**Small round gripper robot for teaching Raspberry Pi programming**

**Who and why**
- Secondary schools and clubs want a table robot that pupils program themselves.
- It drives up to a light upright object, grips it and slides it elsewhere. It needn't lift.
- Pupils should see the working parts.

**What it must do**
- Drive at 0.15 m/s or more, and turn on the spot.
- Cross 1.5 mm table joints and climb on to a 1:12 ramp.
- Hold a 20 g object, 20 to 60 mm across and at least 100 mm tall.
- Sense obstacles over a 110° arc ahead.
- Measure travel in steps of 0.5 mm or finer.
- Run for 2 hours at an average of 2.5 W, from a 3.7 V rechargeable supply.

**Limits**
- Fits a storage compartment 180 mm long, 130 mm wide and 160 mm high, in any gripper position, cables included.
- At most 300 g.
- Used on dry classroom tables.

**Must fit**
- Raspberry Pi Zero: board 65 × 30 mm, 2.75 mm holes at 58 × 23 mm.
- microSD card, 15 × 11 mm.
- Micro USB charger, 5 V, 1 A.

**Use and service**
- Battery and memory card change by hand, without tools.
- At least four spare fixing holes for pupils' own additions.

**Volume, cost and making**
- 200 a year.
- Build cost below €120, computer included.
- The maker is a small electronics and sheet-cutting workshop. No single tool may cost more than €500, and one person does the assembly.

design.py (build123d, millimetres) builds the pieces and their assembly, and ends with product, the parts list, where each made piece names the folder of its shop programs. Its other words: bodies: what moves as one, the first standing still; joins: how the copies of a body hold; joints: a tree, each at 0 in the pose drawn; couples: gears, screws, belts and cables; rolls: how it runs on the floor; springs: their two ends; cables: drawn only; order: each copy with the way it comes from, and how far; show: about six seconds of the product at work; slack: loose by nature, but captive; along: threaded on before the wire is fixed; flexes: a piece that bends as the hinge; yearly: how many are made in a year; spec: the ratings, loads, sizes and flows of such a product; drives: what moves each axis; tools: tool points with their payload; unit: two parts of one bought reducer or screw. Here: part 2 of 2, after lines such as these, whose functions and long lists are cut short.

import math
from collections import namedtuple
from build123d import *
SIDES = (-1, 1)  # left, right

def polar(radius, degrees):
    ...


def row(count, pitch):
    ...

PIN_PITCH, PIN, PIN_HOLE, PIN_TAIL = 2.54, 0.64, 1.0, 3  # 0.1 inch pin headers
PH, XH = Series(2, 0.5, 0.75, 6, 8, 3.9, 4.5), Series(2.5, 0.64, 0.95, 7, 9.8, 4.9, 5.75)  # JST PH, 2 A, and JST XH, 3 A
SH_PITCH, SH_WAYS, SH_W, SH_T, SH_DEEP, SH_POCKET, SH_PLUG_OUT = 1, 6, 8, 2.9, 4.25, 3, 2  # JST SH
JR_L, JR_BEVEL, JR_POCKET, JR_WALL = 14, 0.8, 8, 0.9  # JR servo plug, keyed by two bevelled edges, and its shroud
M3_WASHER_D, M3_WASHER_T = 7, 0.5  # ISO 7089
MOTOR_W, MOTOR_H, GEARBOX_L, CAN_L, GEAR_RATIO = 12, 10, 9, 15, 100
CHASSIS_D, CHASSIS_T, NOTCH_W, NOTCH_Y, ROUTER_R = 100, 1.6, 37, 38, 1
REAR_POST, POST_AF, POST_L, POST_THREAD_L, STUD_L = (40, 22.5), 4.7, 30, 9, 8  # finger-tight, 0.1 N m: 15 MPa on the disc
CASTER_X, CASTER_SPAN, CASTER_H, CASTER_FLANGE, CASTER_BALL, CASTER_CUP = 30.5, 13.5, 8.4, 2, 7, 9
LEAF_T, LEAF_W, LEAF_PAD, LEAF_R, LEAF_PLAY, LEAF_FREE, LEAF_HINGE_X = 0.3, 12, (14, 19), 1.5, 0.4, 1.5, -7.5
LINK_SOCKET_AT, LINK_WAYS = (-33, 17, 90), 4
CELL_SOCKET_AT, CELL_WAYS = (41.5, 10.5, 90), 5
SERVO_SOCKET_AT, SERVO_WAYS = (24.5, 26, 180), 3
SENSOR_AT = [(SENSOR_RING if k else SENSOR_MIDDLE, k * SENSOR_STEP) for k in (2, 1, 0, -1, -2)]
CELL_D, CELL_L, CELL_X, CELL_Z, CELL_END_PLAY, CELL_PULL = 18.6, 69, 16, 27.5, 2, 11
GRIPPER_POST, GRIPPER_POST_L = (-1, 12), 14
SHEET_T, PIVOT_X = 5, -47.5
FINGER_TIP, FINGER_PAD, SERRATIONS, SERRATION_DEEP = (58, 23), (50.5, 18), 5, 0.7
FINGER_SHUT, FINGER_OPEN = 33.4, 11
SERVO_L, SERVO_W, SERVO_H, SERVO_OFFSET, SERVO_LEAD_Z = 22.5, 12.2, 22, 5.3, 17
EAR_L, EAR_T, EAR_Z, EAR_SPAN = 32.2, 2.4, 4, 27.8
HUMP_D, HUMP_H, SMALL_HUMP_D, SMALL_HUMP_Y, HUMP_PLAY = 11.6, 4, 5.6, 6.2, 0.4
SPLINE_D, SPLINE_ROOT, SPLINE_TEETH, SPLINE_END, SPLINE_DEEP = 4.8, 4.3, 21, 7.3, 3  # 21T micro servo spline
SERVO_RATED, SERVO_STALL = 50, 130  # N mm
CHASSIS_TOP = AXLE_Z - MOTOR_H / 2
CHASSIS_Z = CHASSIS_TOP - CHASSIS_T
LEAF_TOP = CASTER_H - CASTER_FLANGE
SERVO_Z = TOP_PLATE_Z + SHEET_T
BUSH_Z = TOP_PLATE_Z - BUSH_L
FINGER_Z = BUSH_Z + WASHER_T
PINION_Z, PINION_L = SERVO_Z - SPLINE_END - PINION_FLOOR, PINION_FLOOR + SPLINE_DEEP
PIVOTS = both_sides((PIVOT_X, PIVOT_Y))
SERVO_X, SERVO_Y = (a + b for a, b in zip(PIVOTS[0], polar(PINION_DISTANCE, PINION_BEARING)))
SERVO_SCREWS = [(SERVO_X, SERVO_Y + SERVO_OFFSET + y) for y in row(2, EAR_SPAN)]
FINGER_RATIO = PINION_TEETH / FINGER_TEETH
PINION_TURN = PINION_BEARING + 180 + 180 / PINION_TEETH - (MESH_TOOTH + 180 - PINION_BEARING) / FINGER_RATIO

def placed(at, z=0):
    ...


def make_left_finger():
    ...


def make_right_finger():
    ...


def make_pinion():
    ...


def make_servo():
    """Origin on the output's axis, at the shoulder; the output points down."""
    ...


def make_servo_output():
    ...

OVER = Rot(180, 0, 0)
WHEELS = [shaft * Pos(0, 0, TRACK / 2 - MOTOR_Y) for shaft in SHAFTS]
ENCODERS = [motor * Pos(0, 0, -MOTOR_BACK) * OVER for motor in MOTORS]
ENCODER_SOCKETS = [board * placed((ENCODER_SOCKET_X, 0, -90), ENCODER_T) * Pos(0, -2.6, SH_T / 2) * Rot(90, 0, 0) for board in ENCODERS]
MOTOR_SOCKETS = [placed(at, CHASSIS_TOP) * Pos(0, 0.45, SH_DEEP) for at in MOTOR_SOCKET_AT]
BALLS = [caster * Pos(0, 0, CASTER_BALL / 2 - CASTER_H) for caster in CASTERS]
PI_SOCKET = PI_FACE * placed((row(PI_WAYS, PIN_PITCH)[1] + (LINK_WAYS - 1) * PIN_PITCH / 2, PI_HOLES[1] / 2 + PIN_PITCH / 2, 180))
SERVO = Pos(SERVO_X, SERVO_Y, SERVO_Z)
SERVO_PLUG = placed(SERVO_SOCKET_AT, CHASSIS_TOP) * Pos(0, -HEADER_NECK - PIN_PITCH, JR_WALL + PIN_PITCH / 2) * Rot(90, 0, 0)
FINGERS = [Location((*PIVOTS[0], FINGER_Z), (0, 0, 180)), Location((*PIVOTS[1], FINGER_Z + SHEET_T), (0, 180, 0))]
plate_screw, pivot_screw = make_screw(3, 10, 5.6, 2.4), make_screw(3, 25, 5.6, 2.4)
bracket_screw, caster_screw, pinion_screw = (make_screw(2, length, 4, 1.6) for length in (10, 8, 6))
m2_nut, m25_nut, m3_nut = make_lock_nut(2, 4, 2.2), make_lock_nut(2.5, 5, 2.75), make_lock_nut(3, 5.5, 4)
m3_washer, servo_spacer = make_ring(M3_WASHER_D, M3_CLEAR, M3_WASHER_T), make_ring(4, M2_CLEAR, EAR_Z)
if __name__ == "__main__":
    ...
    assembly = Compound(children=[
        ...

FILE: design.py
        *[Pos(*at, z) * m3_washer for z in (SERVO_Z, BUSH_Z - SHEET_T - M3_WASHER_T) for at in PIVOTS],  # Pivot washer
        *[Pos(*at, SERVO_Z + M3_WASHER_T) * pivot_screw for at in PIVOTS],  # Pivot screw
        *[Pos(*at, BUSH_Z - SHEET_T - M3_WASHER_T) * OVER * m3_nut for at in PIVOTS],  # Pivot nut
        FINGERS[0] * make_left_finger(),  # Left finger-1
        FINGERS[1] * make_right_finger(),  # Right finger-1
        SERVO * make_servo(),  # Servo-1
        *[Pos(*at, SERVO_Z) * servo_spacer for at in SERVO_SCREWS],  # Servo spacer
        *[Pos(*at, SERVO_Z + EAR_Z + EAR_T) * bracket_screw for at in SERVO_SCREWS],  # Servo screw
        SERVO * Rot(0, 0, PINION_TURN) * make_servo_output(),  # Servo output-1
        Location((SERVO_X, SERVO_Y, PINION_Z), (0, 0, PINION_TURN)) * make_pinion(),  # Pinion-1
        Pos(SERVO_X, SERVO_Y, PINION_Z) * OVER * pinion_screw,  # Pinion screw-1
    ])


# ---------------------------------------------------------------- product

def copies(name, count, first=1):
    return [f"{name}-{k}" for k in range(first, first + count)]


def thread(d, pitch, z_from, z_to, male=False):
    return {"male": male, "d": d, "pitch": pitch, "from": [0, 0, z_from], "to": [0, 0, z_to]}


def made(folder, material, finish, **more):
    return {"folder": folder, "material": material, "finish": finish, **more}


def bought(name, material, finish, grams, **more):
    return {"bought": name, "material": material, "finish": finish, "grams": grams, **more}


def put(names, way=None, travel=20, **more):
    step = {"put": [names] if isinstance(names, str) else names, **more}
    return {**step, "from": list(way), "travel": travel} if way else step


def point(location, x=0, y=0, z=0):
    return [round(v, 2) for v in (location * Pos(x, y, z)).position]


def wire(diameter, colour, *points):
    """A wire on the frame through points, each a place and a direction."""
    return {"d": diameter, "finish": f"{colour} plastic", "through": [["frame", list(place), list(way)] for place, way in points]}


def shifted(points, by):
    return [(tuple(Vector(place) + Vector(by)), way) for place, way in points]


def servo_lead():
    """Out of the servo's left end, over it, and down the right side to its socket behind the wheel."""
    start = point(SERVO, 0, SERVO_OFFSET - SERVO_L / 2 + 1, SERVO_LEAD_Z)
    arch = [(start, (0, -1, 0)), ((-27, -21, 113.5), (0.1, -1, 0.25)), ((-25.5, -31.5, 121), (0, 0, 1)), ((-27, -15, 139), (0, 0.8, 0.6)), ((-28, 1, 143.5), (0, 1, 0)),
            ((-30, 25.5, 127.5), (-0.1, 0.65, -0.75)), ((-34, 45.5, 95), (0, 0.1, -1)), ((-16, 52, 62), (0.65, 0.05, -0.75)), ((20, 54, 26), (0.45, 0, -0.9))]
    return [wire(1.2, colour, *shifted(arch, (1.2 * k, 0, 0)), (point(SERVO_PLUG, -PIN_PITCH * k, 0, JR_L - 1), (0, -1, 0)))
            for k, colour in zip(row(SERVO_WAYS, 1), ("#ff8a1e", "#e0261c", "#4a2a20"))]


def link_lead():
    """From the computer's socket over the disc's edge and in above the sensors: 5 V, ground, transmit, receive."""
    loop = [((-28, 23, 68), (-0.5, 0.85, 0)), ((-37.5, 44, 58), (0, 0.3, -1)), ((-27.5, 46, 44), (0.3, -0.2, -1)), ((-27.5, 37, 38), (-0.3, -1, 0))]
    socket = placed(LINK_SOCKET_AT, CHASSIS_TOP)
    return [wire(1.3, colour, (point(PI_SOCKET, -XH.pitch * k, -0.5, XH.mated), (0, 0, 1)), *shifted(loop, (1.3 * k, 0.6 * k, 0)), (point(socket, PH.pitch * k, -0.5, PH.mated), (0, 0, -1)))
            for k, colour in zip(row(LINK_WAYS, 1), ("#d81e1e", "#4a2a20", "#e8cf1e", "#ff8a1e"))]


def motor_lead(n):
    """Six wires from an encoder board to the chassis: two for the motor, 3.3 V, two channels and ground."""
    side, start, end = SIDES[n], Vector(point(ENCODER_SOCKETS[n], z=SH_PLUG_OUT)), Vector(point(MOTOR_SOCKETS[n], z=SH_PLUG_OUT))
    radius = start.X - end.X
    return [wire(0.8, colour, ((start.X, start.Y, start.Z + k), (-1, 0, 0)), ((end.X + k, start.Y, start.Z + radius), (0, 0, 1)),
                 ((end.X + k, (start.Y + end.Y) / 2, start.Z + radius + abs(end.Y - start.Y) / 2), (0, side, 0)), ((end.X + k, end.Y, start.Z + radius), (0, 0, -1)), ((end.X + k, end.Y, end.Z), (0, 0, -1)))
            for k, colour in zip(row(SH_WAYS, -side * SH_PITCH), ("red", "black", "blue", "yellow", "white", "green"))]


def cell_lead():
    """From the cell's right end round to the rear: two wires for each pole, and the thermistor's."""
    socket, end = placed(CELL_SOCKET_AT, CHASSIS_TOP), CELL_L / 2
    return [wire(1.4, colour, ((CELL_X + 2, end, CELL_Z - 1.6 * k), (0.3, 1, 0)), ((CELL_X + 8, end + 4.5, CELL_Z + 1 - 1.6 * k), (1, 0, 0.2)), ((CELL_X + 16, end - 10, CELL_Z + 3 - 1.6 * k), (0.1, -1, 0)),
                 (point(socket, XH.pitch * k, -0.5, XH.mated), (0, 0, -1)))
            for k, colour in zip(row(CELL_WAYS, 1), ("red", "black", "yellow", "black", "red"))]


GEARMOTOR = "N20 micro metal gear motor 6 V 0.36 A, 100:1 spur gearbox, 120 rpm, 0.085 N m stall, with rear shaft"
MICRO_SERVO = "FS90 9 g micro servo 4.8 to 6 V 0.7 A, 0.13 N m stall, with potentiometer"
COMPUTER = "Raspberry Pi Zero W computer module 5 V 1.5 W"
BALL_CASTER = "miniature ball caster with 7 mm steel ball"
WHEEL = "wheel 32 x 7 with rubber tyre, for a 3 mm D shaft"
ANGLED_HEADER, STRAIGHT_HEADER = "pin header 1 x 7, 2.54 mm, right-angled", "pin header 2 x 14, 2.54 mm"
CLEAR_BLUE, BLACK, WHITE, GREEN = "#3f8cff clear", "black plastic", "#eeeae0 plastic", "#0f6b4f plastic"
PI_PARTS = ["Computer-1", "Computer processor-1", "Computer radio-1", "Computer regulator-1", "Computer camera socket-1", "Computer HDMI socket-1",
            *copies("Computer USB socket", 2), "Computer card socket-1"]
REAR_CASTER = ["Caster-2", *copies("Caster screw", 2, first=3), *copies("Caster nut", 2, first=3)]
LEAF_STOP = round(math.degrees(math.asin((CHASSIS_Z - LEAF_TOP) / (CASTER_X + LEAF_PAD[0] / 2 - LEAF_HINGE_X))), 1)  # its tail lands on the chassis
SOLDERED = [*copies("Sensor socket", 5), *copies("Motor socket", 2), "Link socket-1", "Supply socket-1", "Servo socket-1", "Charging socket-1", "Power switch-1"]
NAMED_SIDES = list(enumerate(("left", "right"), 1))
ABOVE, BELOW, AHEAD = (0, 0, 1), (0, 0, -1), (-1, 0, 0)
FINGER_PAD_AT = point(FINGERS[0], *FINGER_PAD, SHEET_T / 2)

product = {
    "name": "Two-wheeled mobile robot with gripper",
    "yearly": 200,
    "pieces": {
        "Chassis board": made("chassis_board", "FR4", GREEN),
        "Sensor board": made("sensor_board", "FR4", GREEN),
        "Encoder board": made("encoder_board", "FR4", GREEN),
        "Disc": made("disc", "PETG", "#1238d8 plastic"),
        "Deck": made("deck", "plywood", "maple"),
        "Top plate": made("top_plate", "PETG", CLEAR_BLUE),
        "Lower plate": made("lower_plate", "PETG", CLEAR_BLUE),
        "Left finger": made("left_finger", "PETG", CLEAR_BLUE),
        "Right finger": made("right_finger", "PETG", CLEAR_BLUE),
        "Pinion": made("pinion", "acetal (POM)", WHITE),
        "Pivot bush": made("pivot_bush", "stainless steel 303", "stainless steel"),
        "Caster spring": made("caster_spring", "stainless spring steel 301", "stainless steel", flexible=True),
        "Motor bracket": made("motor_bracket", "PETG", BLACK),
        "Cell clip": made("cell_clip", "PETG", BLACK),
        "Wheel hub": bought(WHEEL, "ABS", "white plastic", 1.2),
        "Tyre": bought(WHEEL, "rubber NR", "black rubber", 2.5),
        "Gearbox": bought(GEARMOTOR, "brass", "brass", 3),
        "Motor": bought(GEARMOTOR, "steel", "zinc steel", 4.3),
        "Motor rotor": bought(GEARMOTOR, "steel", "steel", 1.8),
        "Output shaft": bought(GEARMOTOR, "steel", "steel", 0.9),
        "Encoder magnet": bought("encoder magnet disc, six poles, 9 x 2, rubber-bonded ferrite", "ferrite", BLACK, 0.45),
        "Servo": bought(MICRO_SERVO, "PC", "#1426b8 plastic", 8.6),
        "Servo output": bought(MICRO_SERVO, "acetal (POM)", WHITE, 0.4, threads=[thread(2, 0.4, -SPLINE_END, 5.5 - SPLINE_END)]),
        "Caster": bought(BALL_CASTER, "acetal (POM)", BLACK, 0.6),
        "Caster ball": bought(BALL_CASTER, "steel", "chrome", 1.4),
        "Caster shim": bought("ball caster shim, 1 mm", "ABS", BLACK, 0.12),
        "Battery": bought("lithium-ion battery 18650, 3.7 V 2.0 Ah, wrapped, with 5 A protection circuit, thermistor and leads", "steel", "#2a35a8 plastic", 41),
        "Computer": bought(COMPUTER, "FR4", "#1c5a3c plastic", 5.6),
        "Computer processor": bought(COMPUTER, "epoxy", BLACK, 0.4),
        "Computer radio": bought(COMPUTER, "silicon", "chrome", 0.05),
        "Computer regulator": bought(COMPUTER, "epoxy", BLACK, 0.05),
        "Computer camera socket": bought(COMPUTER, "PA6", WHITE, 0.2),
        "Computer HDMI socket": bought(COMPUTER, "steel", "stainless steel", 0.8),
        "Computer USB socket": bought(COMPUTER, "steel", "stainless steel", 0.3),
        "Computer card socket": bought(COMPUTER, "steel", "stainless steel", 0.4),
        "Computer header": bought(STRAIGHT_HEADER, "PA6", BLACK, 0.55),
        "Computer header pins": bought(STRAIGHT_HEADER, "brass", "brass", 1.1),
        "Memory card": bought("microSD card", "epoxy", "#b8302c plastic", 0.25),
        "Sensor socket": bought("socket strip 1 x 7, 2.54 mm, 8.5 high", "PA6", BLACK, 0.55),
        "Sensor header": bought(ANGLED_HEADER, "PA6", BLACK, 0.15),
        "Sensor header pins": bought(ANGLED_HEADER, "brass", "chrome", 0.3),
        "Range sensor": bought("multizone time-of-flight range sensor VL53L5CX, 45 x 45 degrees", "epoxy", BLACK, 0.05),
        "Motor socket": bought("JST BM06B-SRSS-TB socket, 1 A", "PA6", WHITE, 0.15),
        "Encoder socket": bought("JST SM06B-SRSS-TB socket, 1 A", "PA6", WHITE, 0.15),
        "Motor lead plug": bought("JST SHR-06V-S plug, 1 A", "PA6", WHITE, 0.1),
        "Link socket": bought("JST B4B-PH-K socket, 2 A", "PA6", WHITE, 0.25),
        "Link plug": bought("JST PHR-4 plug, 2 A", "PA6", WHITE, 0.2),
        "Supply socket": bought("JST B5B-XH-A socket, 3 A a pin", "PA6", WHITE, 0.55),
        "Supply plug": bought("JST XHP-5 plug, 3 A a pin", "PA6", WHITE, 0.4),
        "Servo socket": bought("JR servo socket with keyed shroud, 1 x 3, 2.54 mm, right-angled, 3 A", "PA6", BLACK, 0.5),
        "Servo plug": bought("JR servo plug, 3 A", "PA6", BLACK, 0.4),
        "Computer socket": bought("JST B4B-XH-A socket, 3 A", "PA6", BLACK, 0.45),
        "Computer plug": bought("JST XHP-4 plug, 3 A", "PA6", BLACK, 0.3),
        "Charging socket": bought("micro USB B socket, 5 V 1.8 A", "steel", "stainless steel", 0.3),
        "Power switch": bought("slide switch C&K OS102011MA1Q, 12 V 0.1 A", "steel", "zinc steel", 0.6),
        "Lower post": bought("hexagon spacer M3 x 30, female-female", "aluminium", "aluminium", 1.2, threads=[thread(3, 0.5, 0, POST_THREAD_L), thread(3, 0.5, POST_L, POST_L - POST_THREAD_L)]),
        "Upper post": bought("hexagon spacer M3 x 30, male-female", "brass", "brass", 4.7, threads=[thread(3, 0.5, 0, -STUD_L, male=True), thread(3, 0.5, POST_L, POST_L - POST_THREAD_L)]),
        "Gripper post": bought("hexagon spacer M3 x 14, female-female", "steel", "nickel", 1.4, threads=[thread(3, 0.5, 0, GRIPPER_POST_L)]),
        "Computer spacer": bought("nylon spacer 5 x 2.7 x 2", "PA6", WHITE, 0.03),
        "Servo spacer": bought("nylon spacer 4 x 2.2 x 4", "PA6", WHITE, 0.04),
        "Thrust washer": bought("nylon shim washer 12 x 7.2 x 0.5", "PA6", WHITE, 0.04),
        **{name: {"bought": "ISO7089 M3"} for name in ("Post washer", "Pivot washer")},  # they spread the screws' load on plywood and PETG
        **{name: {"bought": "ISO7045 M3x8"} for name in ("Chassis screw", "Deck screw", "Post screw")},
        "Top plate screw": {"bought": "ISO7045 M3x10"},
        "Pivot screw": {"bought": "ISO7045 M3x25"},
        "Pivot nut": {"bought": "ISO10511 M3"},
        "Computer screw": {"bought": "ISO7045 M2.5x10"},
        "Computer nut": {"bought": "ISO10511 M2.5"},
        **{name: {"bought": "ISO7045 M2x10"} for name in ("Bracket screw", "Servo screw")},
        "Caster screw": {"bought": "ISO7045 M2x8"},
        "Pinion screw": {"bought": "ISO7045 M2x6"},
        "Bracket nut": {"bought": "ISO10511 M2"},
        "Caster nut": {"bought": "ISO10511 M2"},
        "Clip screw": {"bought": "TAPPING 2.2x6.5"},
    },
    "bodies": {
        "frame": ["Chassis board-1"],
        **{f"{side} wheel": [f"Output shaft-{n}", f"Wheel hub-{n}", f"Tyre-{n}"] for n, side in NAMED_SIDES},
        **{f"{side} rotor": [f"Motor rotor-{n}", f"Encoder magnet-{n}"] for n, side in NAMED_SIDES},
        **{f"{side} finger": [f"{side.title()} finger-1"] for n, side in NAMED_SIDES},
        "pinion": ["Servo output-1", "Pinion-1", "Pinion screw-1"],
        "rear caster": REAR_CASTER,
        "front ball": ["Caster ball-1"],
        "rear ball": ["Caster ball-2"],
    },
    "joins": [
        *[[name, "Chassis board-1", "solder"] for name in SOLDERED],
        *[[f"Sensor header pins-{n}", f"{other}-{n}", how] for n in range(1, 6) for other, how in (("Sensor board", "solder"), ("Sensor socket", "press"))],
        *[[f"Range sensor-{n}", f"Sensor board-{n}", "solder"] for n in range(1, 6)],
        *[[f"{a}-{n}", f"{b}-{n}", how] for n in (1, 2) for a, b, how in (
            ("Encoder socket", "Encoder board", "solder"), ("Encoder board", "Motor", "solder"), ("Encoder magnet", "Motor rotor", "press"),
            ("Wheel hub", "Output shaft", "press"), ("Tyre", "Wheel hub", "press"), ("Motor lead plug", "Motor socket", "press"))],
        *[[f"Motor lead plug-{n + 2}", f"Encoder socket-{n}", "press"] for n in (1, 2)],
        *[["Battery-1", clip_name, "snap"] for clip_name in copies("Cell clip", 2)],
        *[[f"{name} plug-1", f"{name} socket-1", "press"] for name in ("Link", "Supply", "Servo", "Computer")],
        *[[name, "Computer-1", "solder"] for name in ("Computer header pins-1", "Computer socket-1")],
        ["Computer header-1", "Computer header pins-1", "press"],
        ["Memory card-1", "Computer card socket-1", "press"],
    ],
    "joints": [
        *[{"name": f"{side} {what}", "type": "hinge", "on": "frame", "moves": f"{side} {what}", "at": point(places[n - 1]), "axis": [0, -1, 0]}
          for n, side in NAMED_SIDES for what, places in (("wheel", WHEELS), ("rotor", ENCODERS))],
        {"name": "servo", "type": "hinge", "on": "frame", "moves": "pinion", "at": point(SERVO, z=-HUMP_H), "axis": [0, 0, 1],
         "range": [round(-FINGER_OPEN / FINGER_RATIO, 1), round(FINGER_SHUT / FINGER_RATIO, 1)]},  # the controller's limits: fingertips 80 apart, and shut
        *[{"name": f"{side} finger", "type": "hinge", "on": "frame", "moves": f"{side} finger", "at": [*PIVOTS[n - 1], FINGER_Z + SHEET_T / 2], "axis": [0, 0, 1]} for n, side in NAMED_SIDES],
        {"name": "rear caster", "type": "hinge", "on": "frame", "moves": "rear caster", "at": [LEAF_HINGE_X, 0, LEAF_TOP], "axis": [0, -1, 0], "range": [0, LEAF_STOP], "flexes": "Caster spring-1"},
        *[{"name": name, "type": "ball", "on": body, "moves": name, "at": point(at), "axis": [0, 0, 1], "slack": True}
          for name, body, at in zip(("front ball", "rear ball"), ("frame", "rear caster"), BALLS)],
    ],
    "springs": [{"copy": "Caster spring-1", "from": ["frame", [-CASTER_X, CASTER_SPAN / 2, LEAF_TOP]], "to": ["rear caster", [CASTER_X, CASTER_SPAN / 2, LEAF_TOP]]}],
    "couples": [
        *[{"follows": f"{side} rotor", "drive": f"{side} wheel", "ratio": GEAR_RATIO, "between": [f"Motor rotor-{n}", f"Output shaft-{n}"], "unit": True} for n, side in NAMED_SIDES],
        {"follows": "left finger", "drive": "servo", "ratio": -FINGER_RATIO, "between": ["Left finger-1", "Pinion-1"]},
        {"follows": "right finger", "drive": "left finger", "ratio": -1, "between": ["Right finger-1", "Left finger-1"]},
    ],
    "drives": [  # on the 5.1 V rail; rated is about a third of stall
        *[{"joint": f"{side} wheel", "by": [f"Gearbox-{n}", f"Output shaft-{n}"], "rated": 0.02, "peak": 0.07, "speed": 600} for n, side in NAMED_SIDES],
        {"joint": "servo", "by": ["Servo-1", "Servo output-1"], "rated": SERVO_RATED / 1000, "peak": SERVO_STALL / 1000, "speed": 500},
    ],
    "tools": [{"on": "Left finger-1", "at": FINGER_PAD_AT, "payload_kg": 0.02}],  # both fingers share the load
    "rolls": {"along": list(AHEAD), "wheels": [[f"{side} wheel", f"Tyre-{n}"] for n, side in NAMED_SIDES]},
    # Rails, all on the chassis board:
    #   USB 5 V, 1 A: 0.4 A to the charger, which watches the cell's thermistor; with the switch on, the rest goes to the logic converter, which then leaves the cell alone.
    #   Cell 3.7 V, 3 A with all three motors stalled, 4 A when it is nearly flat: two pins a pole (6 A), a 5 A fuse, and the MOSFET that the power switch works; the switch stops every drive.
    #   Drives 5.1 V, 1.3 A stalled: a TPS55340 step-up (3.4 A peak of its 5.25) for the H-bridge and the servo. On a flat cell it stops first, at 2.7 V.
    #   Logic 5.1 V, 0.5 A: an MT3608 step-up, which runs down to 2 V, and a 0.75 A resettable fuse, for the computer (0.3 A, link lead) and the 3.3 V regulator.
    #   3.3 V, 0.2 A: linear regulator; feeds the controller, the encoders and the range sensors.
    # Loads:
    #   Each gearmotor (its winding limits it to 0.3 A): one half of the DRV8848, two wires of its motor lead.
    #   Each encoder: two timer inputs of the controller, the other four wires of that lead.
    #   Servo (0.7 A stalled): a timer output, servo lead. A shunt tells the controller when the fingers grip, and it backs off to 0.27 A, the rated torque.
    #   Five range sensors (0.09 A each, ranging in turn): the two-wire bus and an enable line each, through their sockets.
    #   Computer: the controller's serial port, link lead.
    "cables": [*servo_lead(), *link_lead(), *motor_lead(0), *motor_lead(1), *cell_lead()],
    "order": [
        put("Chassis board-1"),
        put(SOLDERED, ABOVE),
        put("Caster shim-1", BELOW),
        put(["Caster-1", "Caster ball-1"], BELOW),
        {"group": "sprung caster", "steps": [
            put("Caster spring-1"),
            put(["Caster-2", "Caster ball-2"], ABOVE),
            put(copies("Caster screw", 2, first=3), BELOW),
            put(copies("Caster nut", 2, first=3), ABOVE)]},
        put("@sprung caster", BELOW),
        put(copies("Caster screw", 2), BELOW),
        put(copies("Caster nut", 2), ABOVE),
        *[step for n, side in NAMED_SIDES for step in (
            {"group": f"{side} drive", "steps": [
                put([f"Gearbox-{n}", f"Motor-{n}", f"Motor rotor-{n}", f"Output shaft-{n}"]),
                put(f"Encoder board-{n}", (0, -SIDES[n - 1], 0)),
                put(f"Encoder socket-{n}", (0, -SIDES[n - 1], 0)),
                put(f"Encoder magnet-{n}", (0, -SIDES[n - 1], 0)),
                put(f"Motor lead plug-{n + 2}", AHEAD)]},
            put(f"@{side} drive", ABOVE))],
        put(copies("Motor bracket", 2), ABOVE),
        put(copies("Bracket screw", 4), ABOVE),
        put(copies("Bracket nut", 4), BELOW),
        put(copies("Cell clip", 2), ABOVE, 40),
        put(copies("Clip screw", 4), BELOW),
        *[put([f"Wheel hub-{n}", f"Tyre-{n}"], (0, side, 0)) for n, side in enumerate(SIDES, 1)],
        put(copies("Lower post", 4), ABOVE, 40),
        put(copies("Chassis screw", 4), BELOW),
        *[step for n in range(1, 6) for step in (
            {"group": f"sensor {n}", "steps": [put(f"Sensor board-{n}"), put([f"Range sensor-{n}", f"Sensor header-{n}", f"Sensor header pins-{n}"], (*polar(1, 180 + SENSOR_AT[n - 1][1]), 0))]},
            put(f"@sensor {n}", ABOVE, 30))],
        put([*copies("Motor lead plug", 2), "Link plug-1"], ABOVE, 35),
        {"group": "computer", "steps": [  # header and socket are soldered from below, while that side is free
            put(PI_PARTS),
            put(["Computer header-1", "Computer header pins-1", "Computer socket-1"], ABOVE)]},
        {"group": "disc", "steps": [
            put("Disc-1"),
            put(copies("Computer spacer", 4), ABOVE),
            put("@computer", ABOVE),
            put(copies("Computer screw", 4), ABOVE),
            put(copies("Computer nut", 4), BELOW)]},
        put("@disc", ABOVE),
        put(copies("Upper post", 4), ABOVE),
        put("Computer plug-1", ABOVE),
        {"group": "deck", "steps": [
            put("Deck-1"),
            put(copies("Post washer", 3), ABOVE),
            put(copies("Gripper post", 3), ABOVE),
            put(copies("Post washer", 3, first=4), BELOW),
            put(copies("Post screw", 3), BELOW)]},
        put("@deck", ABOVE),
        put(copies("Deck screw", 4), ABOVE),
        {"group": "gripper", "steps": [
            put("Top plate-1"),
            put(copies("Servo spacer", 2), ABOVE),
            put(["Servo-1", "Servo output-1"], ABOVE),
            put(copies("Servo screw", 2), ABOVE, 30),
            put("Pinion-1", BELOW),
            put("Pinion screw-1", BELOW),
            put(copies("Pivot bush", 2), BELOW),
            put("Left finger-1", BELOW),
            put("Right finger-1", BELOW),
            put(copies("Thrust washer", 2), BELOW),
            put("Lower plate-1", BELOW),
            put(copies("Pivot washer", 2), ABOVE),
            put(copies("Pivot screw", 2), ABOVE, 30),
            put(copies("Pivot washer", 2, first=3), BELOW),
            put(copies("Pivot nut", 2), BELOW)]},
        put("@gripper", ABOVE),
        put(copies("Top plate screw", 3), ABOVE),
        put("Servo plug-1", (0, 1, 0)),
        put("Battery-1", path=[[CELL_PULL, 0, 0], [0, -CHASSIS_D, 0]]),  # the cell and the card go in last, and come out with no tool
        put("Supply plug-1", path=[[0, 0, XH.height], [20, 0, 0]]),
        put("Memory card-1", AHEAD, 30),
    ],
    "show": [
        {"move": {"servo": -20}, "seconds": 0.7},
        {"move": {"roll": 100}, "seconds": 1.5},
        {"move": {"servo": 62}, "seconds": 1.2},
        {"move": {"roll": 0}, "seconds": 1.5},
        {"move": {"servo": 0}, "seconds": 1.1},
    ],
    "spec": {
        "grams": 275,
        "volts": 3.7, "watts": 2.5, "run_hours": 2,
        "work": [{"drive": "servo", "by": "motor", "out": "left finger", "travel": FINGER_OPEN + FINGER_SHUT, "newtons": grip, "rated": torque} for grip, torque in (
            (70, SERVO_RATED),  # the lasting hold, 0.56 N at each fingertip: friction of 0.3 carries 34 g
            (125, SERVO_STALL))],  # the first bite, 1 N at each fingertip: for under a second, until the controller backs off
    },
}
